**Kick-off: automatic pumpdown control unit for our sputtering system**

Operators now work the chamber's pumps and valves by hand, and one wrong move can let air into a running cryopump. We need a 19-inch rack unit that runs the pumpdown and vent by itself. It must also allow hand working under the same interlocks, with that mode locked against casual use. The pressure trend should be readable at a glance.

**What it controls**
- Nine outputs, 24 V, 75 mA each: two pumps and seven valves.
- Of the roughing, gate and vent valves, never more than one open, with 2 to 5 s between them.
- The chamber hoist: 24 V, 1 A, fed by the host.
- Input is a thermocouple gauge tube on an octal plug, 0.5 to 15 mV, heater 140 to 190 mA. The changeover pressure is set from the front, anywhere from 40 to 80 mTorr.

**What it fits**
- EIA-310 rack, 3U, rail opening 450 mm. At most 330 mm behind the panel, plugs excluded.
- Held by its four rack screws alone. Systems are trucked with it installed, so allow 3 g.
- At most 4 kg, so that one person can hold it while starting the screws.
- Existing MIL-DTL-5015 cables: 10SL-3 for mains, 18-1 for outputs, 22-20 for the host.
- 115 V, 50/60 Hz. Earth path at most 0.1 ohm from any metal that can be touched.

**Where it lives**
A dry clean room, 10 to 40 °C. It must not blow air about. The front is wiped with alcohol and water, so no fastener heads there except the rack screws.

**Business**
150 a year. Factory cost $1,100, with at most $3,000 for new tooling. We have machining, sheet metal, welding, painting and electronics assembly in house, and regular suppliers for castings, mouldings, extrusions, plating, springs, circuit boards and catalogue components.

The designer's answer:

**What must never happen**

The worst fault is two of the three main valves open together, so I begin there. A small processor with a touch screen could run the sequence, but a software fault could then open two valves, and I would still need a hardware chain behind it. I put the interlocks in relay contacts: each main valve is fed through the normally closed contacts of the other two relays. Timers add a 3 s pause, inside the 2 to 5 s window. Hand controls act through the same chain. With the power off, the relays drop out and the host's valves close.

The operator gets three buttons (start, standby, vent), a key switch for automatic or manual, nine toggles, twelve lamps and a rocker for the hoist. Pressure goes on an edgewise moving-coil meter, because a moving pointer shows a trend better than changing digits. A 5 mm hole beside it lets a screwdriver reach the changeover trimmer with the unit in the rack, and a fourth button, below the meter, puts that setting on its scale.

**Power, and millivolts beside mains**

Nine outputs at 75 mA and 24 V take 9 × 0.075 × 24 = 16 W. I estimate another 8 W lost inside. The interlocks let at most seven outputs on together, which is 13 W, or 21 W with the losses. A 35 VA toroid carries that if the rectifier's power factor is at least 21/35 = 0.6. That is near the usual value, so the winding current is still to be worked out. I rate the unit at 30 W; the toroid's full 35 VA draws 35/115 = 0.30 A, which suits a 0.5 A slow fuse.

The gauge gives at most 15 mV; a gain of 330 brings that to 5 V. I keep it away from the transformer. The 72 mm toroid sits at y = -137.5 and the gauge board starts at y = 146, which leaves 247.5 mm between them. A transformer in the middle would balance the weight better but would cut that to 110 mm. The mains inlet, fuse and mains switch share the transformer's side of the rear panel; the gauge socket and heater switch are on the other side of the host receptacle.

From front to back, the panel controls and their wiring get the first 50 mm at floor level, the floor boards take 191 mm, and 24 mm remains for the receptacles' solder terminals inside the rear panel. That makes a 265 mm chassis.

**Hanging a box from four screws**

At the 4 kg limit and 3 g the load is 4 × 9.81 × 3 = 118 N. I take its centre as 140 mm behind the panel, so the moment is 16.5 N·m.

Steel would be cheap and stiff. The chassis, cover and rear panel use about 0.37 m² of sheet. In 1.5 mm aluminium that weighs 1.5 kg; in steel, even at 1 mm, it weighs 2.9 kg and takes the unit to about 4.8 kg. I choose 5052-H32 aluminium, 1.5 mm thick with a 1.5 mm bend radius.

The chassis is one folded piece: floor, sides, lips and two outward ears. The ears reach 222 mm from the middle, so the body is 444 mm wide in the 450 mm opening. Four M4 studs, 82.5 mm apart in height, join the ears to the front panel. Each upper stud takes 16.5/0.0825/2 = 100 N. Its lever to the side wall is 8.25 mm, and on a 20 mm strip of ear the stress is 825/7.5 = 110 MPa, against a yield of about 190 MPa.

**A front without screw heads**

Sixteen fasteners hold things to the back of the panel: nine standoffs for the panel board and seven studs. Ordinary screws would put sixteen heads among the controls, each a place for dirt. I use concealed-head clinch fasteners in blind seats 1.9 mm deep. In a 3 mm panel they leave 1.1 mm of face; a 2 mm panel would leave 0.1 mm. The panel is laser-cut, milled for the seats and painted with its back masked, so that the earth connection meets bare metal. The studs and standoffs are pressed in last.

At the rack screws the same moment gives 16.5/0.05715/2 = 144 N each, with a 15 mm lever to the ear studs. On a 30 mm strip, counting nothing where the 7.4 mm seat is cut, that is 2,170/33.9 = 64 MPa.

**Fifty-seven joints I don't want to wire**

The front toggles, mode buttons and lamps have 27 + 6 + 24 = 57 terminals. Wiring them by hand on every unit is slow and invites errors, and the cost aim settles it: they are soldered to one panel board, and a 34-way ribbon joins it to the logic board. The board sits 9.5 mm behind the panel. Each toggle has a four-legged bracket that takes the lever's load into the board. Its lever and bushing are plastic, because metal ones would have no earth connection of their own. Lamps on 6 mm spacers stand 2.1 mm proud of the face. The pump toggle has a longer lever, 13.5 mm against 10, and stands 30.5 mm from its neighbour where the others are 25 mm apart, so that a hand can tell it from the rest.

**Making and buying**

At 150 a year and $3,000 for tooling, a mould or a casting die is out. Chassis, cover and rear panel are laser-cut and folded with standard brake tools, and pressed-in nuts give the thin sheet its threads. Switches, meter, transformer, receptacles, fuse holder and fasteners come from catalogues. The three circuit boards are ordinary FR4.

**Putting it together**

1. Press the nuts into the chassis. Fit standoffs, transformer and earth screws, then the gauge and logic boards.
2. Rivet the receptacles and gauge socket inside the rear panel, add the fuse holder and toggles, wire it on the bench, screw it on and plug it in.
3. Solder the panel board. A leaning lever's tip doesn't pass straight through a 5.5 mm hole, so all levers are thrown down and the panel follows their slope over them. Screw the board to the panel's standoffs, then fit the meter, changeover button, key switch and rocker.
4. Bolt the front to the ears, plug it in, test the earth and insulation, and set the gauge heater.
5. Close the cover with five screws, test its earth too, and stick on the nameplate. It is a polycarbonate label, because glue would leave a metal one without earth.

**Check against the brief**

- Rack fit: met. The panel is 482.6 × 132.5 mm and the ears 444 mm wide. Screw heads lie between 1.9 and 130.9 mm above the panel's lower edge, so nothing leaves the 3U space.
- Depth: met, 286.5 mm to the end of the fuse cap.
- Mass: met by estimate, 3.4 kg; to be weighed.
- 3 g in transit: to be tested. Hand calculation gives 110 MPa in the ears and 64 MPa in the panel, but doesn't cover the clinched studs' hold or fatigue at the ear bends, which I must work out first.
- Outputs, hoist and the 115 V supply at 50 and 60 Hz: to be tested at full load.
- Automatic pumpdown and vent: missed as it stands. The relays work the three main valves by themselves, but the two pumps and the other four valves still follow their toggles in automatic. Once the logic board switches those six outputs, the whole cycle is to be tested on the chamber.
- One main valve at a time, 2 to 5 s apart: designed for 3 s, to be tested with every combination of controls.
- Gauge input, heater range and 40 to 80 mTorr setting: to be tested with a tube.
- Cables: the shell sizes match, and the gauge socket is octal. I assume cables with sockets for mains and host and pins for the outputs; that must be confirmed before ordering. The pin order is to be tested against the existing cables.
- Earth, 0.1 ohm: to be tested. Bond wires join the chassis to the front and rear panels, but the cover relies on its screws, and the key switch, rear toggles and receptacle shells on their fastenings; any that fails needs its own bond. The front toggles' levers and bushings and the nameplate are plastic, so they need no earth.
- 40 °C without moving air: there is no fan. Cover, sides and rear give about 0.22 m²; at 5 W/m²K, 8 W warms them by some 7 K. To be tested.
- Front without fastener heads: met. Wiping with alcohol: to be tested on the paint, its lettering and the polycarbonate meter window.
- Locked hand mode: met for the roughing, gate and vent valves, by the key switch. The other six toggles work in either mode, so the key doesn't guard them. That is a miss: before release, they must be made dead unless the key is at manual, and the logic board must switch their outputs in automatic. Still to be worked out are the step at which each output switches, the relays for it, and how a running cryopump stays on while the key is turned.
- Readable pressure: not shown. The meter's pointer sweeps about 43 mm past eleven marks, but the scale has no figures. They must be added, then tried with operators.
- Cost and tooling: not costed; parts, labour and tools must be priced against $1,100 and $3,000. Folded sheet, catalogue parts and the panel board serve it.

One hazard stays open. The unit doesn't sense whether the cryopump is cold; the operator must read that on the pump. Before release, the gate valve's relay needs a contact that closes only when the pump is cold. I have yet to ask whether the host's safety loop can carry it.

I accept some weak spots. The gauge heater's trimmer is reached through the floor, so adjusting it means taking the unit out of the rack. Replacing a front toggle means removing the panel and desoldering, and its plastic lever breaks sooner than a metal one. The controls aren't sealed, so the front takes a damp cloth but no spray, and a 3 mm slot behind the panel admits some dust. The panel's lettering is still to be defined: which lamp shows which output, and the words at each control. The unit can't go to operators without it. Four things I call for aren't in the model yet: this lettering, the meter's figures, the cold-pump contact, and the circuit that makes the six toggles dead in automatic and switches their outputs there.

design.py (build123d, millimetres) builds the pieces and their assembly, and ends with product, the parts list, where each made piece names the folder of its shop programs. Its other words: bodies: what moves as one, the first standing still; joins: how the copies of a body hold; joints: a tree, each at 0 in the pose drawn; after: joints that move first; cables: drawn only; order: each copy with the way it comes from, and how far; show: about six seconds of the product at work; gas: the working gas of a hot-air engine; stands: false if it is held, hung or bolted down; mounted: what a wall, door or bench holds; along: threaded on before the wire is fixed; part_of: the larger machine; yearly: how many are made in a year; spec: the ratings, loads, sizes and flows of such a product; harnesses: wires and cables with their ends, holds and runs, cut to length. Part 1 of 2:

FILE: design.py
"""Automatic pumpdown control of a sputtering system: a 3U rack unit. The front panel faces -x."""
from math import cos, radians, sin, tan

from build123d import *

INCH = 25.4

# Front panel, EIA-310. Places on it are (u, v): to the operator's right of its middle, and up.
PANEL_W, PANEL_H, PANEL_T = 482.6, 132.5, 3
RACK_PITCH, RACK_SLOT = (465.1, 57.15), (10, 7)
PUMP_TOGGLE = (-151.5, 23.5)
TOGGLES = [(-121 + 25 * i, PUMP_TOGGLE[1]) for i in range(8)]
BUTTONS = [(105.5, 85.5 - 21.5 * i) for i in range(3)]  # start, standby, vent
OUTPUT_LAMPS = [(-71, 48 + 19 * i) for i in range(4)] + [(-21, 48), (-21, 86), (4, 67), (29, 57.5), (79, 73)]
MODE_LAMPS = [(88, v) for u, v in BUTTONS]
LAMPS = OUTPUT_LAMPS + MODE_LAMPS
TRIP_TRIMMER, TRIM_HOLE = (-129, 92.5), 5  # a screwdriver sets the trip point through this hole
METER, TRIP_BUTTON, LOCK, ROCKER = (-175, 79), (-191, 39), (141.5, 70), (184.5, 70)
ROCKER_EARS = 58
ROCKER_STUDS = [(ROCKER[0], ROCKER[1] + s * ROCKER_EARS / 2) for s in (-1, 1)]
BOND_STUD = (165, 25)
EAR_STUDS = [(s * 217.5, v) for s in (-1, 1) for v in (25, 107.5)]
STUDS = [*EAR_STUDS, *ROCKER_STUDS, BOND_STUD]
POST_V = (36, 105)
PANEL_POSTS = [(-128 + 82 * i, v) for i in range(4) for v in POST_V] + [(PUMP_TOGGLE[0], POST_V[0])]

# Sheet metal
T, BEND_R = 1.5, 1.5
HALF_W, DEPTH, FLOOR_Z, TOP_Z = 210, 265, 4, 127  # outer faces of the chassis
LIP, LIP_INSET = 16, 8.5  # inward lips, and their screws from the outer face
FLOOR_LIP, COVER_LIP, FRONT_GAP = 8, 19, 3  # stiffening lips at the front
CORNER_R = 1
CUT_PLAY, PAINTED_PLAY = 0.3, 0.4  # cut-outs over the parts that sit in them
FOLD_X = (7.5, 259)  # the side folds end here, at the corner reliefs
WING_Z = (10, 121.5)  # ears and rear lips of the sides
EAR_Y, FRONT_LIP_Y, REAR_LIP_Y = 222, 206, 192
COVER_Y, REAR_Y, REAR_Z, REAR_LIP, RELIEF = 208, 209, 5, 19, (2, 5)
COVER_SCREWS = [(x, s * (HALF_W - LIP_INSET)) for x in (20, 246.5) for s in (-1, 1)] + [(255.5, 0)]
REAR_SCREWS = [(s * (HALF_W - LIP_INSET), z) for s in (-1, 1) for z in (22, 104)] + [(0, FLOOR_Z + LIP_INSET)]
NAMEPLATE, NAMEPLATE_AT = (84, 28, 0.5), (63.5, 102.5)

# Floor, (x, y)
POST_X = (56.5, 235)
LOGIC_POSTS = [(94, -69.5), (210, -64.5), (94, 44), (171, 68)] + [(x, 138.5) for x in POST_X]
GAUGE_POSTS = [(x, y) for x in POST_X for y in (152, 192.5)]
FLOOR_POSTS = LOGIC_POSTS + GAUGE_POSTS
EARTHS = [(x, -192.5) for x in POST_X]  # bonds of the front and rear panels
TRANSFORMER = (159.5, -137.5)
SPARE_HOLES, SPARE_D = [(x, y) for x in (81, 219) for y in (151, 196.5)] + [(192, 173)], 4.5  # the last reaches the heater's trimmer

# Rear panel, (y, z)
ROW_Z = 60
REAR_TOGGLES = [(-173, ROW_Z), (65, ROW_Z)]  # mains, gauge heater
FUSE, OCTAL = (-68.5, ROW_Z), (26.5, ROW_Z)
REAR_STUDS, FLUSH_HEAD_D = [(-100, 30), (-165, 30), (-125, 108)], 5.9  # protective earth, bond to the chassis, mains cable clip
FUSE_HEAD_D, FUSE_HEAD_H = 16, 7
FUSE_D, FUSE_FLATS, FUSE_L, FUSE_GRIP, CAP_THREAD = 12.7, 11.9, 32, 7, 10  # for a 6.3 x 32 cartridge
OCTAL_D, OCTAL_PINS, OCTAL_EARS = 28, 17.45, 38.1  # octal base, IEC 60067; a 32 mm plug seats between the rivets
FLANGE_T, SHELL_WALL, PLUG_DEPTH = 3, 2, 11
# MIL-DTL-5015 box receptacles; their contacts stand in even rings, (radius, count)
MAINS = dict(at=(-99.5, ROW_Z), d=15.88, tpi=24, length=14.3, flange=25.4, holes=18.26, pin=1.6, rings=[(2.8, 3)])  # 10SL-3P
VALVES = dict(at=(-141, ROW_Z), d=28.58, tpi=18, length=19, flange=34.9, holes=26.97, pin=1.6, rings=[(7.5, 8), (2.5, 2)])  # 18-1S
HOST = dict(at=(-17.5, ROW_Z), d=34.93, tpi=18, length=19, flange=41.3, holes=31.75, pin=1.6, rings=[(9, 8), (0, 1)])  # 22-20P

# Controls
BUSH_D, BUSH_H, THROW = 4.83, 3, 13  # the lever leans THROW each way
REAR_BUSH_D, REAR_BUSH_H, BUSH_FLAT, FLAT_PLAY = 6.35, 2, 5.8, 0.2  # 1/4-40 bushing
BUSH_HOLE, SHORT_BAT, LONG_BAT, BAT_D, TIP_D, BALL_D = 5.5, 10, 13.5, 1.9, 2.4, 3.2
BUTTON_W, TRIP_W, TRIP_BODY, BUTTON_OUT, STROKE = 10, 13, 11, 4, 1.5
DISH_R, DISH_DEPTH = 25, 0.6
LAMP_D, LAMP_L, SPACER_L = 5, 8.6, 6
LOCK_D, LOCK_FLATS, BEZEL_D, BEZEL_H, PLUG_D, PLUG_L = 19, 16, 23, 5, 13, 24
KEY_T, BOW_D, BOW_OUT, BLADE_W, BLADE_L = 2, 20, 15.5, 7, 20
ROCKER_W, ROCKER_R, ROCKER_PIVOT, ROCKER_DIP, ROCKER_SLOPE, ROCK = 22, 19, -5.7, 9.7, 14, 12
METER_W, METER_H, CASE_W, CASE_H, RIM = 60, 13, 49, 11, 2.5
WINDOW_R, SCALE_R, METER_PIVOT, SWING, POINTER_W, POINTER_DROP = 60, 56, -47.5, 22, 0.6, 4.2
CLIP_L, CLIP_T, CLIP_SCREW_U, CLIP_SCREW_L = 11.5, 1.5, 3.5, 12
GROOVE_PLAY, BARB_PLAY = 0.8, 0.2  # for the panel's paint and scatter

# Terminals about each control's middle, and where they end behind the panel's face
TOGGLE_BODY, REAR_BODY = (6, 9, 9), (6.9, 12.7, 9)
BRACKET_SPAN = 12.7
BRACKET_LEGS = [(u, s * BRACKET_SPAN / 2) for u in (-2.54, 2.54) for s in (-1, 1)]
REAR_LUGS, REAR_LUG, LUG_EYE = [(0, 4.7 * i) for i in (-1, 0, 1)], (2.2, 0.8, 4), 1.2
PIN_D, LEAD_D, PIN_L, PIN_PLAY = 0.8, 0.6, 3.5, 0.3
TOGGLE_PINS, BUTTON_PINS, LAMP_PINS = [(0, -2.54), (0, 0), (0, 2.54)], [(-3.81, 0), (3.81, 0)], [(-1.27, 0), (1.27, 0)]
TRIP_PINS, TRIP_END = [(0, -3.5), (0, 0), (0, 3.5)], -20
LOCK_PINS, LOCK_END = [(u, v) for u in (-3, 3) for v in (-3, 3)], -36
ROCKER_PINS, ROCKER_END = [(0, -9), (0, 0), (0, 9)], -30
METER_PINS, METER_END = [(-12, 0), (12, 0)], -60
FUSE_PINS, FUSE_END = [(-4, 0), (4, 0)], -32  # the lugs of the end and side contacts, both at the back
CUP_END, OCTAL_END = -20, -17
NUMBERS, LETTERS, HOST_MARKS = "123456", "ABCDEFGHIJ", "ABCDEFGHJ"

# Fasteners: 6-32 UNC screws, M4 studs
SCREW_D, SCREW_PITCH, HEAD_D = 3.5, INCH / 32, 7
SCREW_L, EARTH_SCREW_L, LONG_SCREW_L = 6.35, 12.7, 41.3
SCREW_HOLE, COVER_HOLE, BOARD_HOLE, CLINCH_D, RIVET_HOLE, EAR_HOLE = 4, 4.8, 4, 4.75, 3.2, 5.5
KNURL = 0.08  # the knurl and undercut of clinched parts as a plain interference
NUT_H, WASHER_T, LUG_T, STUD_D, STUD_L, STUD_NUT_H = 2.8, 0.8, 0.8, 4, 8, 3.2

# Inside
BOARD_T, POST_H = 1.6, 15.9
PANEL_POST_D, PANEL_POST_L, PANEL_POST_THREAD = 5.4, 9.5, 6.4
PANEL_SEATS, SEAT_D, SEAT_DEPTH = PANEL_POSTS + STUDS, 7.4, 1.9
TOGGLE_END = -T - WASHER_T - REAR_BODY[2] - REAR_LUG[2]
BOARD_SETBACK = PANEL_T + PANEL_POST_L  # from the panel's face to its board
TRANSFORMER_D, TRANSFORMER_H = 72, 34
DECK_Z = FLOOR_Z + T
BOARD_Z, LUG_Z = DECK_Z + POST_H, DECK_Z + WASHER_T + NUT_H
LOGIC_OUTLINE = [(50, -76), (241, -76), (241, 144), (50, 144)]
GAUGE_OUTLINE = [(50, 146), (241, 146), (241, 204), (50, 204)]
PANEL_BOARD_Z = FLOOR_Z + FLOOR_LIP + 2  # its lower edge goes in over the floor's lip
PANEL_OUTLINE = [(-160, PANEL_BOARD_Z), (124, PANEL_BOARD_Z), (124, 113), (-135, 113), (-135, 58), (-160, 42)]
RIBBON_Y, RIBBON_X, RIBBON_Z = 44, 78, 58  # the ribbon's headers on the logic and panel boards
LINK_X = 70  # the plugs between the logic and gauge boards
REAR_TIE, FLOOR_TIE = (125, ROW_Z), (75, -120)
TIE_H = 7  # a tied bundle's middle over the sheet
LOOP_D, LOOP_T, LOOP_W, LOOP_REACH = 5.6, 1, 9.5, 10  # the mains cable clip, and its loop from its stud

UP, DOWN = (Align.CENTER, Align.CENTER, Align.MIN), (Align.CENTER, Align.CENTER, Align.MAX)
CUT = Mode.SUBTRACT


def front(u, v, out=0):
    """A place on the front panel's face, z outward."""
    return Plane((-PANEL_T - out, -u, v), x_dir=(0, -1, 0), z_dir=(-1, 0, 0)).location


def rear(y, z, out=0):
    """A place on the rear panel's face, z outward."""
    return Plane((DEPTH + T + out, y, z), x_dir=(0, 1, 0), z_dir=(1, 0, 0)).location


def ring(radius, count):
    return [(radius * sin(radians(360 * i / count)), radius * cos(radians(360 * i / count))) for i in range(count)]


def contacts(shell):
    return [p for radius, count in shell["rings"] for p in ring(radius, count)]


RIVETS = [(s["at"][0] + i * s["holes"] / 2, ROW_Z + j * s["holes"] / 2) for s in (MAINS, VALVES, HOST) for i in (-1, 1) for j in (-1, 1)]
RIVETS += [(OCTAL[0], ROW_Z + j * OCTAL_EARS / 2) for j in (-1, 1)]


def folded(*corners):
    """Section of bent sheet, from the corners of its middle line."""
    with BuildSketch() as section:
        with BuildLine():
            FilletPolyline(*corners, radius=BEND_R + T / 2)
        trace(line_width=T)
    return section.sketch


def double_d(diameter, flats):
    with BuildSketch() as section:
        Circle(diameter / 2)
        Rectangle(flats, diameter, mode=Mode.INTERSECT)
    return section.sketch


def flatted_bush(play=0):
    with BuildSketch() as section:
        Circle((REAR_BUSH_D + play) / 2)
        with Locations((BUSH_FLAT - (REAR_BUSH_D - play) / 2, 0)):
            Rectangle(REAR_BUSH_D, REAR_BUSH_D, align=(Align.MIN, Align.CENTER), mode=CUT)
    return section.sketch


# Made pieces

def make_front_panel():
    with BuildPart() as part:
        with BuildSketch():
            with Locations((0, PANEL_H / 2)):
                RectangleRounded(PANEL_W, PANEL_H, CORNER_R)
                with GridLocations(*RACK_PITCH, 2, 2):  # EIA-310, for 10-32 screws
                    SlotOverall(*RACK_SLOT, mode=CUT)
            for places, d in (([PUMP_TOGGLE, *TOGGLES], BUSH_HOLE), (LAMPS, LAMP_D + 0.6), ([TRIP_TRIMMER], TRIM_HOLE)):
                with Locations(places):
                    Circle(d / 2, mode=CUT)
            for places, w, h, play in ((BUTTONS, BUTTON_W, BUTTON_W, 0.8), ([ROCKER], ROCKER_W, 2 * ROCKER_R, 1),
                                       ([TRIP_BUTTON], TRIP_BODY, TRIP_BODY, PAINTED_PLAY), ([METER], CASE_W, CASE_H, PAINTED_PLAY)):
                with Locations(places):
                    Rectangle(w + play, h + play, mode=CUT)
            with Locations(LOCK):
                add(double_d(LOCK_D + PAINTED_PLAY, LOCK_FLATS + PAINTED_PLAY), mode=CUT)
        extrude(amount=-PANEL_T)
        with Locations((0, 0, -PANEL_T)), Locations(PANEL_SEATS):  # blind seats in the back for concealed-head fasteners
            Cylinder(SEAT_D / 2, SEAT_DEPTH, align=UP, mode=CUT)
    return part.part


def make_chassis():
    wall, floor, top, back = HALF_W - T / 2, FLOOR_Z + T / 2, TOP_Z - T / 2, DEPTH - T / 2
    with BuildPart() as part:
        with BuildSketch(Plane.YZ.offset(FOLD_X[0])):  # floor, sides and top lips
            add(folded((LIP - HALF_W, top), (-wall, top), (-wall, floor), (wall, floor), (wall, top), (HALF_W - LIP, top)))
        extrude(amount=FOLD_X[1] - FOLD_X[0])
        with BuildSketch(Plane.XY.offset(WING_Z[0])):  # ears and rear lips
            for s in (-1, 1):
                add(folded((T / 2, s * EAR_Y), (T / 2, s * wall), (back, s * wall), (back, s * (HALF_W - LIP))))
        extrude(amount=WING_Z[1] - WING_Z[0])
        for x, height, reach in ((FRONT_GAP + T / 2, FLOOR_LIP, FRONT_LIP_Y), (back, LIP, REAR_LIP_Y)):  # the floor's lips
            with BuildSketch(Plane.XZ):
                add(folded((x, FLOOR_Z + height), (x, floor), (DEPTH / 2, floor)))
            extrude(amount=reach, both=True)
        for plane, places, d in ((Plane.XY.offset(FLOOR_Z), [*FLOOR_POSTS, *EARTHS, TRANSFORMER], SCREW_HOLE),
                                 (Plane.XY.offset(FLOOR_Z), SPARE_HOLES, SPARE_D),
                                 (Plane.XY.offset(TOP_Z - T), COVER_SCREWS[:4], CLINCH_D),
                                 (Plane.YZ.offset(DEPTH - T), REAR_SCREWS, CLINCH_D),
                                 (Plane.YZ, EAR_STUDS, EAR_HOLE)):
            with BuildSketch(plane):
                with Locations(places):
                    Circle(d / 2)
            extrude(amount=T, mode=CUT)
    return part.part


def make_cover():
    with BuildPart() as part:
        with BuildSketch(Plane.XZ):
            add(folded((FRONT_GAP + T / 2, T - COVER_LIP), (FRONT_GAP + T / 2, T / 2), (DEPTH + T, T / 2)))
        extrude(amount=COVER_Y, both=True)
        fillet(part.edges().filter_by(Axis.Z).group_by(Axis.X)[-1], CORNER_R)
        with Locations(COVER_SCREWS):
            Hole(COVER_HOLE / 2)
    return part.part


def rear_cutouts():
    with BuildSketch() as holes:
        for places, d in ((REAR_SCREWS, COVER_HOLE), (RIVETS, RIVET_HOLE), ([OCTAL], OCTAL_D + 0.6), (REAR_STUDS, STUD_D),
                          *[([shell["at"]], shell["d"] + 0.6) for shell in (MAINS, VALVES, HOST)]):
            with Locations(places):
                Circle(d / 2)
        with Locations(FUSE):
            add(double_d(FUSE_D + CUT_PLAY, FUSE_FLATS + CUT_PLAY))
        with Locations(REAR_TOGGLES):
            add(flatted_bush(FLAT_PLAY))
    return holes.sketch


def make_rear_panel():
    with BuildPart() as part:
        with BuildSketch(Plane.YZ):  # the lip under the cover
            add(folded((REAR_Z, -T / 2), (TOP_Z - T / 2, -T / 2), (TOP_Z - T / 2, -REAR_LIP)))
        extrude(amount=REAR_LIP_Y, both=True)
        with BuildSketch() as ends:  # with bend reliefs
            with Locations((REAR_LIP_Y, REAR_Z)):
                Rectangle(REAR_Y - REAR_LIP_Y, TOP_Z - REAR_Z, align=Align.MIN)
            fillet(ends.vertices().group_by(Axis.X)[-1], CORNER_R)
            with Locations((REAR_LIP_Y + RELIEF[0] / 2, TOP_Z)):
                SlotOverall(2 * RELIEF[1], RELIEF[0], rotation=90, mode=CUT)
            mirror(about=Plane.YZ)
        extrude(amount=-T)
        extrude(rear_cutouts(), amount=-T, mode=CUT)
        with Locations(REAR_STUDS):  # seats of the studs' flush heads
            CounterSinkHole(STUD_D / 2, FLUSH_HEAD_D / 2, T, 90)
        with Locations(Pos(0, TOP_Z, COVER_SCREWS[4][0] - DEPTH - T) * Rot(X=-90)):
            Hole(CLINCH_D / 2, T)
    return part.part


def make_nameplate():
    with BuildPart() as part:
        with BuildSketch():
            RectangleRounded(*NAMEPLATE[:2], 1.5)
        extrude(amount=NAMEPLATE[2])
    return part.part


def bare_board(outline, posts, pin_rows=()):
    with BuildPart() as part:
        with BuildSketch():
            Polygon(*outline, align=None)
            with Locations(posts):
                Circle(BOARD_HOLE / 2, mode=CUT)
            for places, pins, d in pin_rows:
                with Locations(places), Locations(pins):
                    Circle((d + PIN_PLAY) / 2, mode=CUT)
        extrude(amount=BOARD_T)
    return part.part


def make_logic_board():  # supply, latches, interlocks, timers and relays
    return bare_board(LOGIC_OUTLINE, LOGIC_POSTS)


def make_gauge_board():  # heater feed, amplifier and comparators
    return bare_board(GAUGE_OUTLINE, GAUGE_POSTS)


def make_panel_board():  # carries toggles, buttons, lamps and the trip trimmer
    return bare_board(PANEL_OUTLINE, PANEL_POSTS, [([PUMP_TOGGLE, *TOGGLES], TOGGLE_PINS + BRACKET_LEGS, PIN_D),
                                                   (BUTTONS, BUTTON_PINS, PIN_D), (LAMPS, LAMP_PINS, LEAD_D)])


# Bought controls: z = 0 is the panel's face

def lever_room():
    """The lever's ball turns in the bushing, whose conical mouth stops it."""
    with BuildPart() as part:
        Sphere(BALL_D / 2 + 0.05)
        throat = BAT_D / 2 / cos(radians(THROW))
        Cone(throat, throat + BUSH_H * tan(radians(THROW)), BUSH_H, align=UP)
    return part.part


def make_toggle():
    """The four legs of its support bracket carry the lever's load into the board."""
    width, length, height = TOGGLE_BODY
    with BuildPart() as part:
        with Locations((0, 0, -BOARD_SETBACK)):
            Box(width, BRACKET_SPAN + 1, height, align=UP)
            Box(width, BRACKET_SPAN - 1, height - 1, align=UP, mode=CUT)
            Box(width, length, height, align=UP)
            Cylinder(BUSH_D / 2, BUSH_H + BOARD_SETBACK, align=UP)
            with Locations(TOGGLE_PINS + BRACKET_LEGS):
                Cylinder(PIN_D / 2, PIN_L, align=DOWN)
        add(lever_room(), mode=CUT)
    return part.part


def make_rear_toggle():
    with BuildPart() as part:
        with Locations((0, 0, TOGGLE_END)), Locations(REAR_LUGS):
            Box(*REAR_LUG, align=UP)
            with Locations((0, 0, LUG_EYE)):
                Cylinder(LUG_EYE / 2, REAR_LUG[1], rotation=(90, 0, 0), mode=CUT)
        with Locations((0, 0, -T - WASHER_T)):
            Box(*REAR_BODY, align=DOWN)
        with BuildSketch(Plane.XY.offset(REAR_BUSH_H)):
            add(flatted_bush())
        extrude(amount=-REAR_BUSH_H - T - WASHER_T)
        with Locations((0, 0, REAR_BUSH_H - BUSH_H)):
            add(lever_room(), mode=CUT)
    return part.part


def make_lever(length):
    with BuildPart() as part:
        with BuildSketch(Plane.XZ) as bat:
            Polygon((0, 0), (BAT_D / 2, 0), (BAT_D / 2, 4), (TIP_D / 2, length), (0, length), align=None)
            fillet(bat.vertices().sort_by(Axis.X)[-1], 1)
        revolve()
        Sphere(BALL_D / 2)
    return part.part


def make_button():
    with BuildPart() as part:
        with Locations((0, 0, -BOARD_SETBACK)):
            Box(12, 12, BOARD_SETBACK - PANEL_T - STROKE, align=UP)
            with Locations(BUTTON_PINS):
                Cylinder(PIN_D / 2, PIN_L, align=DOWN)
        add(plunger(0.05, STROKE), mode=CUT)
    return part.part


def plunger(play=0, stroke=0):
    """A button's stem with its retaining collar, or the room that they run in."""
    with BuildPart() as part:
        with Locations((0, 0, -8)):
            Box(4 + 2 * play, 4 + 2 * play, 10, align=UP)
            Box(6 + 2 * play, 6 + 2 * play, 1.5 + stroke, align=DOWN)
    return part.part


def make_cap(width, underside, dished=False):
    with BuildPart() as part:
        with Locations((0, 0, underside)):
            Box(width, width, BUTTON_OUT - underside, align=UP)
        if dished:
            with Locations((0, 0, BUTTON_OUT - DISH_DEPTH + DISH_R)):
                Cylinder(DISH_R, width, rotation=(90, 0, 0), mode=CUT)
        else:
            fillet(part.edges().group_by(Axis.Z)[-1], 0.4)
        add(plunger())
    return part.part


def make_trip_button():
    with BuildPart() as part:
        Box(TRIP_W, TRIP_W, BUTTON_OUT - STROKE, align=UP)
        Box(TRIP_BODY, TRIP_BODY, -TRIP_END - PIN_L, align=DOWN)
        with BuildSketch(Plane.YZ):  # snap barbs
            with Locations((0, -PANEL_T - BARB_PLAY - 2)):
                Trapezoid(TRIP_BODY + 1.6, 4, 78, rotation=180)
        extrude(amount=2, both=True)
        with Locations((0, 0, TRIP_END)), Locations(TRIP_PINS):
            Cylinder(PIN_D / 2, PIN_L, align=UP)
        with Locations((0, 0, 0.5)):
            Box(TRIP_BODY + 0.4, TRIP_BODY + 0.4, BUTTON_OUT, align=UP, mode=CUT)
        add(plunger(0.05, STROKE), mode=CUT)
    return part.part


def make_lamp():
    with BuildPart() as part:
        with Locations((0, 0, SPACER_L - BOARD_SETBACK)):
            Cylinder(2.9, 1, align=UP)
            Cylinder(LAMP_D / 2, LAMP_L - LAMP_D / 2, align=UP)
            with Locations((0, 0, LAMP_L - LAMP_D / 2)):
                Sphere(LAMP_D / 2)
            with Locations(LAMP_PINS):
                Cylinder(LEAD_D / 2, SPACER_L + PIN_L, align=DOWN)
    return part.part


def make_lamp_spacer():
    with BuildPart() as part:
        Cylinder(LAMP_D / 2, SPACER_L, align=UP)
        with Locations(LAMP_PINS):
            Hole((LEAD_D + PIN_PLAY) / 2)
    return part.part


def make_key_switch():
    with BuildPart() as part:
        Cylinder(BEZEL_D / 2, BEZEL_H, align=UP)
        fillet(part.edges().sort_by(Axis.Z)[-1], 3.5)
        extrude(double_d(LOCK_D, LOCK_FLATS), amount=LOCK_END + PIN_L)
        with Locations((0, 0, LOCK_END)), Locations(LOCK_PINS):
            Cylinder(PIN_D / 2, PIN_L, align=UP)
        with Locations((0, 0, BEZEL_H)):
            Hole(PLUG_D / 2 + 0.05, PLUG_L)
    return part.part


def make_key_plug():
    with BuildPart() as part:
        Cylinder(PLUG_D / 2, PLUG_L, align=DOWN)
        Box(BLADE_W + 0.1, KEY_T + 0.1, BLADE_L, align=DOWN, mode=CUT)
    return part.part


def make_key():
    with BuildPart() as part:
        with BuildSketch(Plane.XZ) as outline:
            Rectangle(10, BOW_OUT, align=(Align.CENTER, Align.MIN))
            with Locations((0, BOW_OUT)):
                Circle(BOW_D / 2)
            fillet(outline.vertices().group_by(Axis.Y)[1], 6)
            Rectangle(BLADE_W, BLADE_L, align=(Align.CENTER, Align.MAX))
            with Locations((BLADE_W / 2, -BLADE_L / 2)), GridLocations(0, 3.5, 1, 5):  # bitting
                RegularPolygon(1.4, 4, mode=CUT)
            with Locations((0, BOW_OUT + 4.5)):
                Circle(2, mode=CUT)
        extrude(amount=KEY_T / 2, both=True)
    return part.part


def make_rocker_switch():
    with BuildPart() as part:
        with Locations((0, 0, -PANEL_T)):
            Box(ROCKER_W + 4, 2 * ROCKER_R + 5, -ROCKER_END - PANEL_T - PIN_L, align=DOWN)
            Box(14, ROCKER_EARS + 12, T, align=DOWN)
            with GridLocations(0, ROCKER_EARS, 1, 2):
                Hole(STUD_D / 2 + 0.25)
            Box(ROCKER_W + 0.4, 2 * ROCKER_R + 1, -ROCKER_PIVOT - PANEL_T + ROCKER_R * sin(radians(ROCK)), align=DOWN, mode=CUT)
        with Locations((0, 0, ROCKER_PIVOT)):
            Cylinder(1.55, ROCKER_W + 4, rotation=(0, 90, 0), mode=CUT)
        with Locations((0, 0, ROCKER_END)), Locations(ROCKER_PINS):
            Box(4.8, 0.8, PIN_L, align=UP)
    return part.part


def make_rocker():
    with BuildPart() as part:
        with BuildSketch(Plane.YZ):
            Circle(ROCKER_R)
            wing = ROCKER_DIP + ROCKER_R * tan(radians(ROCKER_SLOPE))
            Polygon((-ROCKER_R, 0), (ROCKER_R, 0), (ROCKER_R, wing), (0, ROCKER_DIP), (-ROCKER_R, wing), align=None, mode=Mode.INTERSECT)
        extrude(amount=ROCKER_W / 2, both=True)
        Cylinder(1.5, ROCKER_W + 4, rotation=(0, 90, 0))
    return part.part


def meter_block(radius, width, height, back):
    """A block whose front is an arc about the pointer's pivot."""
    with BuildPart() as part:
        with BuildSketch(Plane.XZ):
            with Locations((0, back)):
                Rectangle(width, radius + METER_PIVOT - back, align=(Align.CENTER, Align.MIN))
            with Locations((0, METER_PIVOT)):
                Circle(radius, mode=Mode.INTERSECT)
        extrude(amount=height / 2, both=True)
    return part.part


def make_meter():
    with BuildPart() as part:
        add(meter_block(SCALE_R, CASE_W, CASE_H, METER_END + PIN_L))
        Box(CASE_W + 2 * RIM, CASE_H, RIM, align=UP)  # the rims seat on the panel
        with Locations((0, 0, 5)):  # pips that the window snaps over
            Cylinder(1, CASE_H + 0.8, rotation=(90, 0, 0))
        with BuildSketch(Plane.XZ.offset(POINTER_DROP)):  # the pointer's room
            reach = SCALE_R * tan(radians(SWING))
            Polygon((0, METER_PIVOT), (reach, METER_PIVOT + SCALE_R), (-reach, METER_PIVOT + SCALE_R), align=None)
            offset(amount=POINTER_W / 2)
        extrude(amount=POINTER_W / 2 + 0.05, both=True, mode=CUT)
        with Locations((0, 0, -PANEL_T - CLIP_L)), GridLocations(CASE_W, 0, 2, 1):  # grooves for the clips
            Box(2, CASE_H, CLIP_T + GROOVE_PLAY, align=UP, mode=CUT)
        with Locations((0, 0, METER_END)), Locations(METER_PINS):
            Box(3, 0.8, PIN_L, align=UP)
    return part.part


def make_meter_window():
    with BuildPart() as part:
        add(meter_block(WINDOW_R, METER_W, METER_H, 0))
        add(meter_block(WINDOW_R - 1, CASE_W, CASE_H, 0), mode=CUT)
        add(make_meter(), mode=CUT)
    return part.part


def make_meter_scale():
    with BuildPart() as part:
        with Locations((0, 1)):
            add(meter_block(SCALE_R + 0.5, CASE_W, CASE_H - 2, 0))
        add(meter_block(SCALE_R, CASE_W, CASE_H, 0), mode=CUT)
        with Locations([Pos(Z=METER_PIVOT) * Rot(Y=SWING * i / 5) * Pos(0, 2, SCALE_R + 0.5) for i in range(-5, 6)]):
            Box(0.4, 4, 0.4, mode=CUT)
    return part.part


def make_pointer():
    with BuildPart() as part:
        Cylinder(POINTER_W / 2, POINTER_W, rotation=(90, 0, 0))
        Box(POINTER_W, POINTER_W, SCALE_R + 2, align=UP)
        with Locations((0, 0, SCALE_R + 2)):
            Box(POINTER_W, 7, POINTER_W, align=(Align.CENTER, Align.MIN, Align.MAX))
    return part.part


def make_meter_clip():
    """One leg lies on the panel and one in the meter's groove. It slides in 0.4 shorter, and the screw spreads it as drawn."""
    with BuildPart() as part:
        with BuildSketch(Plane.XZ):
            Polygon((0.3, 0), (0.3, -CLIP_T), (6, -CLIP_T), (6, CLIP_T - CLIP_L), (-1, CLIP_T - CLIP_L), (-1, -CLIP_L),
                    (6 + CLIP_T, -CLIP_L), (6 + CLIP_T, 0), align=None)
        extrude(amount=CASE_H / 2 - 1, both=True)
        with Locations((CLIP_SCREW_U, 0, -CLIP_L)):
            Cylinder(1.5, CLIP_T, align=UP, mode=CUT)
    return part.part


def make_receptacle(shell):
    radius, pitch, mouth, back = shell["d"] / 2, INCH / shell["tpi"], shell["length"] - T, CUP_END + PIN_L + 2
    with BuildPart() as part:
        with BuildSketch(Plane.XZ):
            Polygon((radius - SHELL_WALL, back), (radius - 0.8, back), (radius - 0.8, -T), (radius, -T), (radius, mouth - 3),
                    (radius - 0.8, mouth - 2.5), (radius - 0.8, mouth), (radius - SHELL_WALL, mouth), align=None)
            with Locations([(radius, mouth - 3.7 - i * pitch) for i in range(int((mouth - 4) / pitch))]):  # coupling thread as rings
                RegularPolygon(0.5, 4, mode=CUT)
            with Locations((radius - SHELL_WALL, -T)):  # groove for the insert's collar
                Rectangle(1, 2, mode=CUT)
        revolve()
        with BuildSketch(Plane.XY.offset(-T)):
            RectangleRounded(shell["flange"], shell["flange"], 3)
            Circle(radius - 1, mode=CUT)
            with GridLocations(shell["holes"], shell["holes"], 2, 2):
                Circle(RIVET_HOLE / 2, mode=CUT)
        extrude(amount=-FLANGE_T)
        with Locations((0, radius - SHELL_WALL, mouth)):  # polarising key
            Box(1.6, 1.6, PLUG_DEPTH, align=DOWN)
    return part.part


def make_insert(shell, sockets=False):
    radius, face = shell["d"] / 2 - SHELL_WALL, shell["length"] - T - PLUG_DEPTH
    with BuildPart() as part:
        with Locations((0, 0, face)):
            Cylinder(radius, face - CUP_END - PIN_L, align=DOWN)
            if sockets:
                Cylinder(radius - 1.5, PLUG_DEPTH, align=UP)
            with Locations(contacts(shell)):
                Cylinder(shell["pin"] / 2, PLUG_DEPTH if sockets else 7, align=UP, mode=CUT if sockets else Mode.ADD)
        with Locations((0, 0, -T)):
            Cylinder(radius + 0.5, 2)
        with Locations((0, 0, CUP_END)), Locations(contacts(shell)):
            Cylinder(1.2, PIN_L, align=UP)
    return part.part


def make_gauge_socket():
    with BuildPart() as part:
        with Locations((0, 0, OCTAL_END + PIN_L)):
            Cylinder(OCTAL_D / 2, 0.5 - OCTAL_END - PIN_L, align=UP)
            with Locations(ring(OCTAL_PINS / 2, 8)):
                Cylinder(1, PIN_L, align=DOWN)
        with BuildSketch(Plane.XY.offset(-T)):
            SlotOverall(OCTAL_EARS + 9, 12, rotation=90)
            Circle(OCTAL_D / 2 + 1.5)
            with GridLocations(0, OCTAL_EARS, 1, 2):
                Circle(RIVET_HOLE / 2, mode=CUT)
        extrude(amount=-FLANGE_T)
        with BuildSketch(Plane.XY.offset(0.5)):
            Circle(4.1)  # the plug's spigot goes right through
            Rectangle(2.4, 5.2, rotation=-22.5, align=(Align.CENTER, Align.MIN))  # keyway; pin 1 is at the top
        extrude(amount=OCTAL_END, mode=CUT)
        with BuildSketch(Plane.XY.offset(0.5)):
            with Locations(ring(OCTAL_PINS / 2, 8)):
                Circle(1.25)
        extrude(amount=-12, mode=CUT)
    return part.part


def make_fuse_holder():
    with BuildPart() as part:
        Cylinder(FUSE_HEAD_D / 2, FUSE_HEAD_H, align=UP)
        chamfer(part.edges().sort_by(Axis.Z)[-1], 0.5)
        extrude(double_d(FUSE_D, FUSE_FLATS), amount=FUSE_END + PIN_L)
        with Locations((0, 0, FUSE_END)), Locations(FUSE_PINS):
            Box(0.8, 3, PIN_L, align=UP)
        with Locations((0, 0, FUSE_HEAD_H)):
            CounterBoreHole(3.3, CAP_THREAD / 2, 6, FUSE_L - FUSE_GRIP)
    return part.part


def make_fuse_cap():
    with BuildPart() as part:
        with BuildSketch(Plane.XZ):
            Polygon((0, FUSE_GRIP), (3.2, FUSE_GRIP), (3.2, -5), (CAP_THREAD / 2, -5), (CAP_THREAD / 2, 0), (FUSE_HEAD_D / 2 - 0.5, 0),
                    (FUSE_HEAD_D / 2, 0.5), (FUSE_HEAD_D / 2, 3.5), (6.5, 4.5), (5.3, 13), (0, 13), align=None)
        revolve()
        with PolarLocations(6, 18), Locations(Pos(Z=9.3) * Rot(Y=-8)):  # grip flutes
            Cylinder(0.55, 9, mode=CUT)
    return part.part


def make_fuse():
    with BuildPart() as part:
        Cylinder(6.3 / 2, FUSE_L, align=DOWN)
    return part.part


def make_transformer():
    with BuildPart() as part:
        Cylinder(TRANSFORMER_D / 2, TRANSFORMER_H, align=UP)
        fillet(part.edges().filter_by(GeomType.CIRCLE), 7)
        Hole(SCREW_HOLE / 2)
    return part.part


# Bought fasteners

def make_screw(length, slotted=False, d=SCREW_D, head_d=HEAD_D):
    height = 2.1 if slotted else 2.4
    with BuildPart() as part:
        Cylinder(head_d / 2, height, align=UP)
        fillet(part.edges().sort_by(Axis.Z)[-1], 1.2 if slotted else 1.7)
        Cylinder(d / 2, length, align=DOWN)
        with Locations((0, 0, height)):
            for w, h in [(head_d, 1)] if slotted else [(3.4, 0.9), (0.9, 3.4)]:
                Box(w, h, 1.2, align=DOWN, mode=CUT)
    return part.part


def make_nut(d, flats, height):
    with BuildPart() as part:
        with BuildSketch():
            RegularPolygon(flats / 2, 6, major_radius=False)
            Circle(d / 2, mode=CUT)
        extrude(amount=height)
    return part.part


def make_washer(bore, d):
    with BuildPart() as part:
        Cylinder(d / 2, WASHER_T, align=UP)
        Hole(bore / 2)
    return part.part


def make_clinch_nut():
    with BuildPart() as part:
        Cylinder(7.1 / 2, 1.8, align=UP)
        Cylinder((CLINCH_D + KNURL) / 2, 1.4, align=DOWN)
        Hole(SCREW_D / 2)
    return part.part


def make_panel_post():
    with BuildPart() as part:
        Cylinder((SEAT_D + KNURL) / 2, SEAT_DEPTH, align=DOWN)
        Cylinder(PANEL_POST_D / 2, PANEL_POST_L, align=UP)
        with Locations((0, 0, PANEL_POST_L)):
            Hole(SCREW_D / 2, PANEL_POST_THREAD)
    return part.part


def make_stud():
    with BuildPart() as part:
        Cylinder((SEAT_D + KNURL) / 2, SEAT_DEPTH, align=DOWN)
        Cylinder(STUD_D / 2, STUD_L, align=UP)
        chamfer(part.edges().sort_by(Axis.Z)[-1], 0.45)
    return part.part


def make_rear_stud():
    """Its head lies flush in the sheet's outside and takes the nut's pull; its ribs keep it from turning."""
    with BuildPart() as part:
        Cone(FLUSH_HEAD_D / 2, STUD_D / 2, (FLUSH_HEAD_D - STUD_D) / 2, align=UP)
        Cylinder((STUD_D + KNURL) / 2, T, align=UP)
        Cylinder(STUD_D / 2, STUD_L, align=UP)
        chamfer(part.edges().sort_by(Axis.Z)[-1], 0.45)
    return part.part


def make_cable_clip():
    with BuildPart() as part:
        with BuildSketch(Plane.YZ):
            with Locations((-LOOP_W / 2, 0)):
                Rectangle(LOOP_W / 2 + LOOP_REACH, 2 * LOOP_T, align=Align.MIN)
            with Locations((LOOP_REACH, LOOP_D / 2 + LOOP_T)):
                Circle(LOOP_D / 2 + LOOP_T)
                Circle(LOOP_D / 2, mode=CUT)
        extrude(amount=LOOP_W / 2, both=True)
        Hole(STUD_D / 2 + 0.15)
    return part.part


def make_tie_mount():
    with BuildPart() as part:
        Box(19, 19, 1.5, align=UP)
        Box(8, 5, 4.5, align=UP)
        with Locations((0, 0, 1.5)):
            Box(4, 5, 1.8, align=UP, mode=CUT)
    return part.part


def make_rivet():
    with BuildPart() as part:
        Cylinder(2.6, 1.8, align=UP)
        fillet(part.edges().sort_by(Axis.Z)[-1], 1.7)
        Cylinder(1.5, T + FLANGE_T, align=DOWN)
        mirror(about=Plane.XY.offset(-(T + FLANGE_T) / 2))
    return part.part

if __name__ == "__main__":
    FLIP = Rot(X=180)
    screw, floor_screw, earth_screw = make_screw(SCREW_L), make_screw(SCREW_L, True), make_screw(EARTH_SCREW_L, True)
    clinch_nut, post, panel_post = make_clinch_nut(), make_nut(SCREW_D, 6.35, POST_H), make_panel_post()
    nut, tooth_washer, toggle_washer = make_nut(SCREW_D, 7.9, NUT_H), make_washer(3.7, 8), make_washer(6.5, 10.2)
    stud, stud_nut, stud_washer = make_stud(), make_nut(STUD_D, 7, STUD_NUT_H), make_washer(4.3, 8)
    toggle, rear_toggle, spacer, rear_stud = make_toggle(), make_rear_toggle(), make_lamp_spacer(), make_rear_stud()
    short_lever, long_lever, toggle_nut = make_lever(SHORT_BAT), make_lever(LONG_BAT), make_nut(REAR_BUSH_D, 8, 1.6)
    button, cap, lamp, rivet = make_button(), make_cap(BUTTON_W, -PANEL_T, dished=True), make_lamp(), make_rivet()
    clip, clip_screw, tie_mount = make_meter_clip(), make_screw(CLIP_SCREW_L, d=3, head_d=5.6), make_tie_mount()
    clips = [front(*METER, -PANEL_T) * Rot(Z=a) * Pos(CASE_W / 2, 0) for a in (0, 180)]
    bonds = [front(*BOND_STUD, -PANEL_T) * FLIP, *[rear(*p, -T) * FLIP for p in REAR_STUDS[:2]]]
    assembly = Compound(children=[
        Location() * make_chassis(),  # Chassis-1
        front(0, 0) * make_front_panel(),  # Front panel-1
        rear(0, 0) * make_rear_panel(),  # Rear panel-1
        Pos(Z=TOP_Z) * make_cover(),  # Cover-1
        Pos(NAMEPLATE_AT[0], -HALF_W, NAMEPLATE_AT[1]) * Rot(X=90) * make_nameplate(),  # Nameplate-1
        Pos(Z=BOARD_Z) * make_logic_board(),  # Logic board-1
        Pos(Z=BOARD_Z) * make_gauge_board(),  # Gauge board-1
        front(0, 0, -BOARD_SETBACK - BOARD_T) * make_panel_board(),  # Panel board-1
        *[Pos(x, y, TOP_Z - T) * FLIP * clinch_nut for x, y in COVER_SCREWS],  # Clinch nut
        *[rear(*p, -2 * T) * FLIP * clinch_nut for p in REAR_SCREWS],  # Clinch nut
        *[Pos(x, y, TOP_Z + T) * screw for x, y in COVER_SCREWS],  # Cover screw
        *[rear(*p) * screw for p in REAR_SCREWS],  # Rear screw
        *[Pos(x, y, DECK_Z) * post for x, y in FLOOR_POSTS],  # Standoff
        *[Pos(x, y, FLOOR_Z) * FLIP * floor_screw for x, y in FLOOR_POSTS],  # Floor screw
        *[Pos(x, y, BOARD_Z + BOARD_T) * screw for x, y in FLOOR_POSTS],  # Board screw
        Pos(*TRANSFORMER, DECK_Z) * make_transformer(),  # Transformer-1
        Pos(*TRANSFORMER, FLOOR_Z) * FLIP * make_screw(LONG_SCREW_L, True),  # Transformer screw-1
        Pos(*TRANSFORMER, DECK_Z + TRANSFORMER_H) * make_washer(4, 25),  # Transformer washer-1
        Pos(*TRANSFORMER, DECK_Z + TRANSFORMER_H + WASHER_T) * nut,  # Transformer nut-1
        *[Pos(x, y, FLOOR_Z) * FLIP * earth_screw for x, y in EARTHS],  # Earth stud
        *[Pos(x, y, DECK_Z) * tooth_washer for x, y in EARTHS],  # Earth washer
        *[Pos(x, y, DECK_Z + WASHER_T) * nut for x, y in EARTHS],  # Earth nut
        *[Pos(x, y, LUG_Z + LUG_T) * nut for x, y in EARTHS],  # Lug nut
        *[front(*p, -PANEL_T) * FLIP * stud for p in STUDS],  # Stud
        *[front(*p, -PANEL_T - T) * FLIP * stud_washer for p in STUDS[:-1]],  # Stud washer
        *[front(*p, -PANEL_T - T - WASHER_T) * FLIP * stud_nut for p in STUDS[:-1]],  # Stud nut
        *[rear(*p) * FLIP * rear_stud for p in REAR_STUDS],  # Rear stud
        *[place * stud_washer for place in bonds],  # Bond washer
        *[place * Pos(Z=WASHER_T + LUG_T) * stud_nut for place in bonds],  # Bond nut
        rear(*REAR_STUDS[2], -T) * FLIP * make_cable_clip(),  # Cable clip-1
        rear(*REAR_STUDS[2], -T - 2 * LOOP_T) * FLIP * stud_nut,  # Cable clip nut-1
        *[front(*p, -PANEL_T) * FLIP * panel_post for p in PANEL_POSTS],  # Panel standoff
        *[front(*p, -BOARD_SETBACK - BOARD_T) * FLIP * screw for p in PANEL_POSTS],  # Panel screw
        front(*PUMP_TOGGLE) * toggle,  # Pump toggle-1
        front(*PUMP_TOGGLE) * Rot(X=-THROW) * long_lever,  # Pump lever-1
        *[front(*p) * toggle for p in TOGGLES],  # Toggle
        *[front(*p) * Rot(X=THROW) * short_lever for p in TOGGLES],  # Toggle lever
        *[front(*p) * button for p in BUTTONS],  # Button
        *[front(*p) * cap for p in BUTTONS],  # Button cap
        *[front(*p) * lamp for p in LAMPS],  # LED
        *[front(*p, -BOARD_SETBACK) * spacer for p in LAMPS],  # LED spacer
        front(*TRIP_BUTTON) * make_trip_button(),  # Trip button-1
        front(*TRIP_BUTTON) * make_cap(TRIP_BODY, 0.5 + STROKE),  # Trip cap-1
        front(*LOCK) * make_key_switch(),  # Key switch-1
        front(*LOCK, BEZEL_H) * make_key_plug(),  # Key plug-1
        front(*LOCK, BEZEL_H) * make_key(),  # Key-1
        front(*LOCK, -PANEL_T) * FLIP * make_washer(LOCK_D + 0.4, 26),  # Key switch washer-1
        front(*LOCK, -PANEL_T - WASHER_T) * FLIP * Rot(Z=30) * make_nut(LOCK_D, 22, 3),  # Key switch nut-1
        front(*ROCKER) * make_rocker_switch(),  # Rocker switch-1
        front(*ROCKER, ROCKER_PIVOT) * make_rocker(),  # Rocker-1
        front(*METER) * make_meter(),  # Meter-1
        front(*METER) * make_meter_window(),  # Meter window-1
        front(*METER) * make_meter_scale(),  # Meter scale-1
        front(*METER, METER_PIVOT) * Pos(Y=-POINTER_DROP) * Rot(Y=-SWING) * make_pointer(),  # Pointer-1
        *[place * clip for place in clips],  # Meter clip
        *[place * Pos(CLIP_SCREW_U, 0, -CLIP_T - CLIP_SCREW_L) * FLIP * clip_screw for place in clips],  # Clip screw
        rear(*MAINS["at"]) * make_receptacle(MAINS),  # Mains receptacle-1
        rear(*VALVES["at"]) * make_receptacle(VALVES),  # Output receptacle-1
        rear(*HOST["at"]) * make_receptacle(HOST),  # Host receptacle-1
        rear(*MAINS["at"]) * make_insert(MAINS),  # Mains inlet insulator-1
        rear(*VALVES["at"]) * make_insert(VALVES, sockets=True),  # Output insulator-1
        rear(*HOST["at"]) * make_insert(HOST),  # Host insulator-1
        rear(*OCTAL) * make_gauge_socket(),  # Gauge socket-1
        *[rear(*p) * rivet for p in RIVETS],  # Rivet
        rear(*FUSE) * make_fuse_holder(),  # Fuse holder-1
        rear(*FUSE, -T) * FLIP * make_washer(FUSE_D + 0.4, 19),  # Fuse holder washer-1
        rear(*FUSE, -T - WASHER_T) * FLIP * make_nut(FUSE_D, 17.5, 2.5),  # Fuse holder nut-1
        rear(*FUSE, FUSE_HEAD_H + FUSE_GRIP) * make_fuse(),  # Fuse-1
        rear(*FUSE, FUSE_HEAD_H) * make_fuse_cap(),  # Fuse cap-1
        *[rear(*p) * rear_toggle for p in REAR_TOGGLES],  # Rear toggle
        *[rear(*p, REAR_BUSH_H - BUSH_H) * Rot(X=-THROW) * long_lever for p in REAR_TOGGLES],  # Rear lever
        *[rear(*p, -T) * FLIP * toggle_washer for p in REAR_TOGGLES],  # Toggle washer
        *[rear(*p) * toggle_nut for p in REAR_TOGGLES],  # Toggle nut
        *[place * tie_mount for place in [rear(*REAR_TIE, -T) * FLIP, Pos(*FLOOR_TIE, DECK_Z) * Rot(Z=90)]],  # Tie mount
    ])


def copies(name, places):
    return [f"{name}-{i + 1}" for i in range(len(places))]


def thread(male, d, pitch, z0, z1, x=0):
    return [{"male": male, "d": d, "pitch": round(pitch, 3), "from": [x, 0, z0], "to": [x, 0, z1]}]


def bought(name, finish, material, grams=None, threads=None):
    words = {"bought": name, "finish": finish, "material": material, "grams": grams, "threads": threads}
    return {word: value for word, value in words.items() if value}


def unc_screw(kind, length):
    return bought(f"{kind} screw 6-32 UNC, {length} mm long, with locking patch", "zinc steel", "steel", threads=thread(True, SCREW_D, SCREW_PITCH, 0, -length))


def unc_nut(name, z0, z1):
    return bought(name, "zinc steel", "steel", threads=thread(False, SCREW_D, SCREW_PITCH, z0, z1))


def joint(name, kind, place, axis, low, high, **more):
    return {"name": name, "type": kind, "on": "case", "moves": name, "at": place.position, "axis": axis, "range": [low, high], **more}


def put(names, way, travel=40):
    return {"put": names, "from": way, "travel": travel}


def plug(board, ref, **more):
    return {"board": f"{board} board-1", "ref": ref, **more}


def lugs(copy, place, pins, marks=NUMBERS):
    """Solder terminals at the back of a panel part, by their marks."""
    spots = [(place * Pos(*pin)).position for pin in pins]
    return {"on": copy, "by": "solder", "at": sum(spots, Vector()) / len(spots), "out": -place.z_axis.direction,
            "pins": dict(zip(marks, spots))}


def earth_lug(copy, d, at, out, row, **more):
    return {"on": copy, "by": f"ring M{d}", "at": at, "out": out, "row": row, **more}


def mains_plug(mate, out):
    """One half of the plug pair between the rear panel and the transformer."""
    return {"by": "Mini-Fit 2", "mates": f"{mate}.plug", "at": [185, -180, 85], "out": out, "row": ABOVE, "after": REAR_ON}


def lead(angle, z):
    """Where a pair of leads leaves the transformer."""
    out = Vector(1, 0, 0).rotate(Axis.Z, angle)
    return {"on": "Transformer-1", "by": "lead", "at": Vector(*TRANSFORMER, z) + out * TRANSFORMER_D / 2, "out": out, "row": ABOVE, "pitch": 2}


def wires(nets, start, end, size="AWG24", first=1, marks=NUMBERS):
    return [[net, f"{start}.{first + i}", f"{end}.{marks[i]}", f"{size} {'black' if net == 'GND' else COLOURS[first + i - 1]}", AMPS.get(net, 0.1)]
            for i, net in enumerate(nets)]


AHEAD, BEHIND, ABOVE, BELOW, ACROSS = [-1, 0, 0], [1, 0, 0], [0, 0, 1], [0, 0, -1], [0, 1, 0]
DUTIES = ["cryo", "purge", "gate", "throttle", "rough", "foreline", "gas", "vent"]
MODES = ["start button", "standby button", "vent button"]
ALUMINIUM = "aluminium 5052-H32"
SHORT_TOGGLE = "subminiature toggle switch SPDT 3 A 125 V, board pins and support bracket, plastic bushing and short plastic lever"
LONG_TOGGLE = "subminiature toggle switch SPDT 3 A 125 V, board pins and support bracket, plastic bushing and standard plastic lever"
REAR_TOGGLE = "miniature toggle switch SPDT 5 A 125 V, solder lugs, flatted 1/4-40 bushing"
MODE_BUTTON = "momentary push switch 0.1 A 30 V, board pins, square cap"
RED_BUTTON = "snap-in momentary push switch SPDT 0.1 A 30 V, square"
KEY_SWITCH = "key switch, one break and one make contact, 90 degrees, 2 A 28 V, with key"  # auto at 0, manual at 90
ROCKER_SWITCH = "sub-panel rocker switch (on)-off-(on) 10 A 125 V"
EDGE_METER = "edgewise moving-coil panel meter 1 mA"
MAINS_INLET, OUTLET, HOST_INLET = [f"box receptacle MS3102A{size}" for size in ("10SL-3P, mains inlet 115 V", "18-1S", "22-20P")]
REAR_ON, FRONT_ON = "Rear screw-1", "Stud nut-1"  # each panel is wired on the bench, and plugged in once it is on the chassis
HEX_NUT = unc_nut("hex nut 6-32 UNC with serrated face", 0, NUT_H)

# Nets of the plugs, from pin 1
OUTPUTS = ["PUMP", *[duty.upper() for duty in DUTIES]]
VALVE_NETS = [f"OUT_{output}" for output in OUTPUTS] + ["GND"]  # each behind a resettable fuse
RIBBON = ["GND", "SETPOINT", "GND", "+12V", "LAMP_START", "LAMP_STANDBY", "LAMP_VENT", "VENT_KEY", "START", "RUN", "GND",
          "MAN_VENT", "MAN_GATE", "MAN_ROUGH", "AUTO", "MANUAL", "NO_FORELINE", "NO_PURGE", "GND", "GND", *OUTPUTS, "PROCESS", "+24V", "+24V", "GND", "GND"]
# The host's safety loop joins pins A and B; its atmosphere switch joins B and C once the chamber is at room pressure
HOST_NETS = ["LOOP_OUT", "LOOP_BACK", "AT_AIR", "READY_A", "READY_B", "HOIST_UP", "HOIST_DOWN", "HOIST_IN", "HOIST_RETURN"]
KEY_NETS, ROCKER_NETS = ["ARMED", "AUTO", "ARMED", "MANUAL"], ["HOIST_UP", "HOIST_OK", "HOIST_DOWN"]
GAUGE_LINK = ["+12V", "GND", "GND", "SETPOINT", "VACUUM", "TRIPPED"]
METER_NETS, TRIP_NETS = ["GND", "METER"], ["PRESSURE", "SHOWN", "SETPOINT"]
HEATER_NETS, TUBE_NETS = ["FEED", "HEATER"], ["HEATER", "GND", "TC_MINUS", "TC_PLUS"]  # a type 531 tube
TUBE_PINS, TUBE_MARKS = [(-u, v) for u, v in ring(OCTAL_PINS / 2, 4)], "1357"
COLOURS = ["red", "orange", "yellow", "pink", "violet", "grey", "white"] * 2  # by pin; brown and blue are kept for the mains
AMPS = {"AC1": 1.5, "AC2": 1.5, "+24V": 0.3, "GND": 0.6, **dict.fromkeys(["+12V", *HEATER_NETS], 0.2),
        **dict.fromkeys(["HOIST_IN", *ROCKER_NETS], 1)}
NEUTRAL, LIVE, EARTH = [lugs("Mains inlet insulator-1", rear(*MAINS["at"], CUP_END), [pin], mark) for pin, mark in zip(contacts(MAINS), LETTERS)]

product = {
    "name": "Automatic pumpdown control, 19-inch rack unit",
    "yearly": 150,
    "part_of": "sputtering system",
    "stands": False,
    "mounted": ["Front panel-1"],
    "pieces": {  # a bought unit has the material of its outside
        "Chassis": {"folder": "chassis", "material": ALUMINIUM, "finish": "aluminium"},
        "Front panel": {"folder": "front_panel", "material": ALUMINIUM, "finish": "#cfc3b9 paint"},
        "Rear panel": {"folder": "rear_panel", "material": ALUMINIUM, "finish": "aluminium"},
        "Cover": {"folder": "cover", "material": ALUMINIUM, "finish": "aluminium"},
        "Nameplate": {"folder": "nameplate", "material": "PC", "finish": "white plastic"},
        "Logic board": {"folder": "logic_board", "material": "FR4", "finish": "green plastic"},
        "Gauge board": {"folder": "gauge_board", "material": "FR4", "finish": "green plastic"},
        "Panel board": {"folder": "panel_board", "material": "FR4", "finish": "green plastic"},
        **{name: unc_screw("cross-recess pan head", SCREW_L) for name in ("Cover screw", "Rear screw", "Board screw", "Panel screw")},
        "Floor screw": unc_screw("slotted pan head", SCREW_L),
        "Earth stud": unc_screw("slotted pan head", EARTH_SCREW_L),
        "Transformer screw": unc_screw("slotted pan head", LONG_SCREW_L),
        "Transformer nut": HEX_NUT, "Earth nut": HEX_NUT, "Lug nut": HEX_NUT,
        "Clinch nut": unc_nut("self-clinching nut 6-32 UNC, knurled", 1.8, -1.4),
        "Standoff": unc_nut("hex standoff 6-32 UNC, 5/8 inch long", 0, POST_H),
        "Panel standoff": unc_nut("concealed-head self-clinching standoff 6-32 UNC x 3/8, knurled", PANEL_POST_L, PANEL_POST_L - PANEL_POST_THREAD),
        **{f"{name} washer": bought(f"toothed lock washer {size}", "zinc steel", "steel") for name, size in
           (("Earth", "no. 6"), ("Stud", "DIN 6798 A 4.3"), ("Bond", "DIN 6798 A 4.3"), ("Toggle", "for 1/4 inch bushings"),
            ("Fuse holder", "for 1/2 inch bushings"), ("Key switch", "for 3/4 inch bushings"))},
        "Transformer washer": bought("fender washer no. 6, 25 mm", "zinc steel", "steel"),
        "Stud": bought(f"concealed-head self-clinching stud M{STUD_D}x{STUD_L}, knurled", "zinc steel", "steel", threads=thread(True, STUD_D, 0.7, 0, STUD_L)),
        "Stud nut": {"bought": "ISO4032 M4"}, "Bond nut": {"bought": "ISO4032 M4"}, "Cable clip nut": {"bought": "ISO4032 M4"},
        "Rear stud": bought(f"flush-head self-clinching stud M{STUD_D}x{STUD_L}, knurled", "zinc steel", "steel", threads=thread(True, STUD_D, 0.7, 2, STUD_L)),
        "Cable clip": bought("nylon P-clip, 7/32 inch", "white plastic", "PA6"),
        "Clip screw": {"bought": f"ISO7045 M3x{CLIP_SCREW_L}"},
        "Rivet": {"bought": f"RIVET 3x{T + FLANGE_T}", "finish": "aluminium"},
        "Transformer": bought("potted toroidal mains transformer 115 V to 24 V, 35 VA, with leads and thermal fuse", "black plastic", "PA6 V0", 520),
        "Pump toggle": bought(LONG_TOGGLE, "black plastic", "PBT-GF30 V0", 4), "Pump lever": bought(LONG_TOGGLE, "black plastic", "PBT-GF30 V0"),
        "Toggle": bought(SHORT_TOGGLE, "black plastic", "PBT-GF30 V0", 4), "Toggle lever": bought(SHORT_TOGGLE, "black plastic", "PBT-GF30 V0"),
        "Rear toggle": bought(REAR_TOGGLE, "nickel", "brass", 5, thread(True, REAR_BUSH_D, INCH / 40, REAR_BUSH_H, -T)),
        "Rear lever": bought(REAR_TOGGLE, "chrome", "brass"),
        "Toggle nut": bought("bushing nut 1/4-40", "nickel", "brass", threads=thread(False, REAR_BUSH_D, INCH / 40, 0, 1.6)),
        "Button": bought(MODE_BUTTON, "black plastic", "PA6"), "Button cap": bought(MODE_BUTTON, "#a39486 plastic", "ABS"),
        "Trip button": bought(RED_BUTTON, "#a01824 plastic", "PA6"), "Trip cap": bought(RED_BUTTON, "#a01824 plastic", "ABS"),
        "LED": bought("red low-current LED lamp, T-1 3/4", "#701420 plastic", "epoxy"),
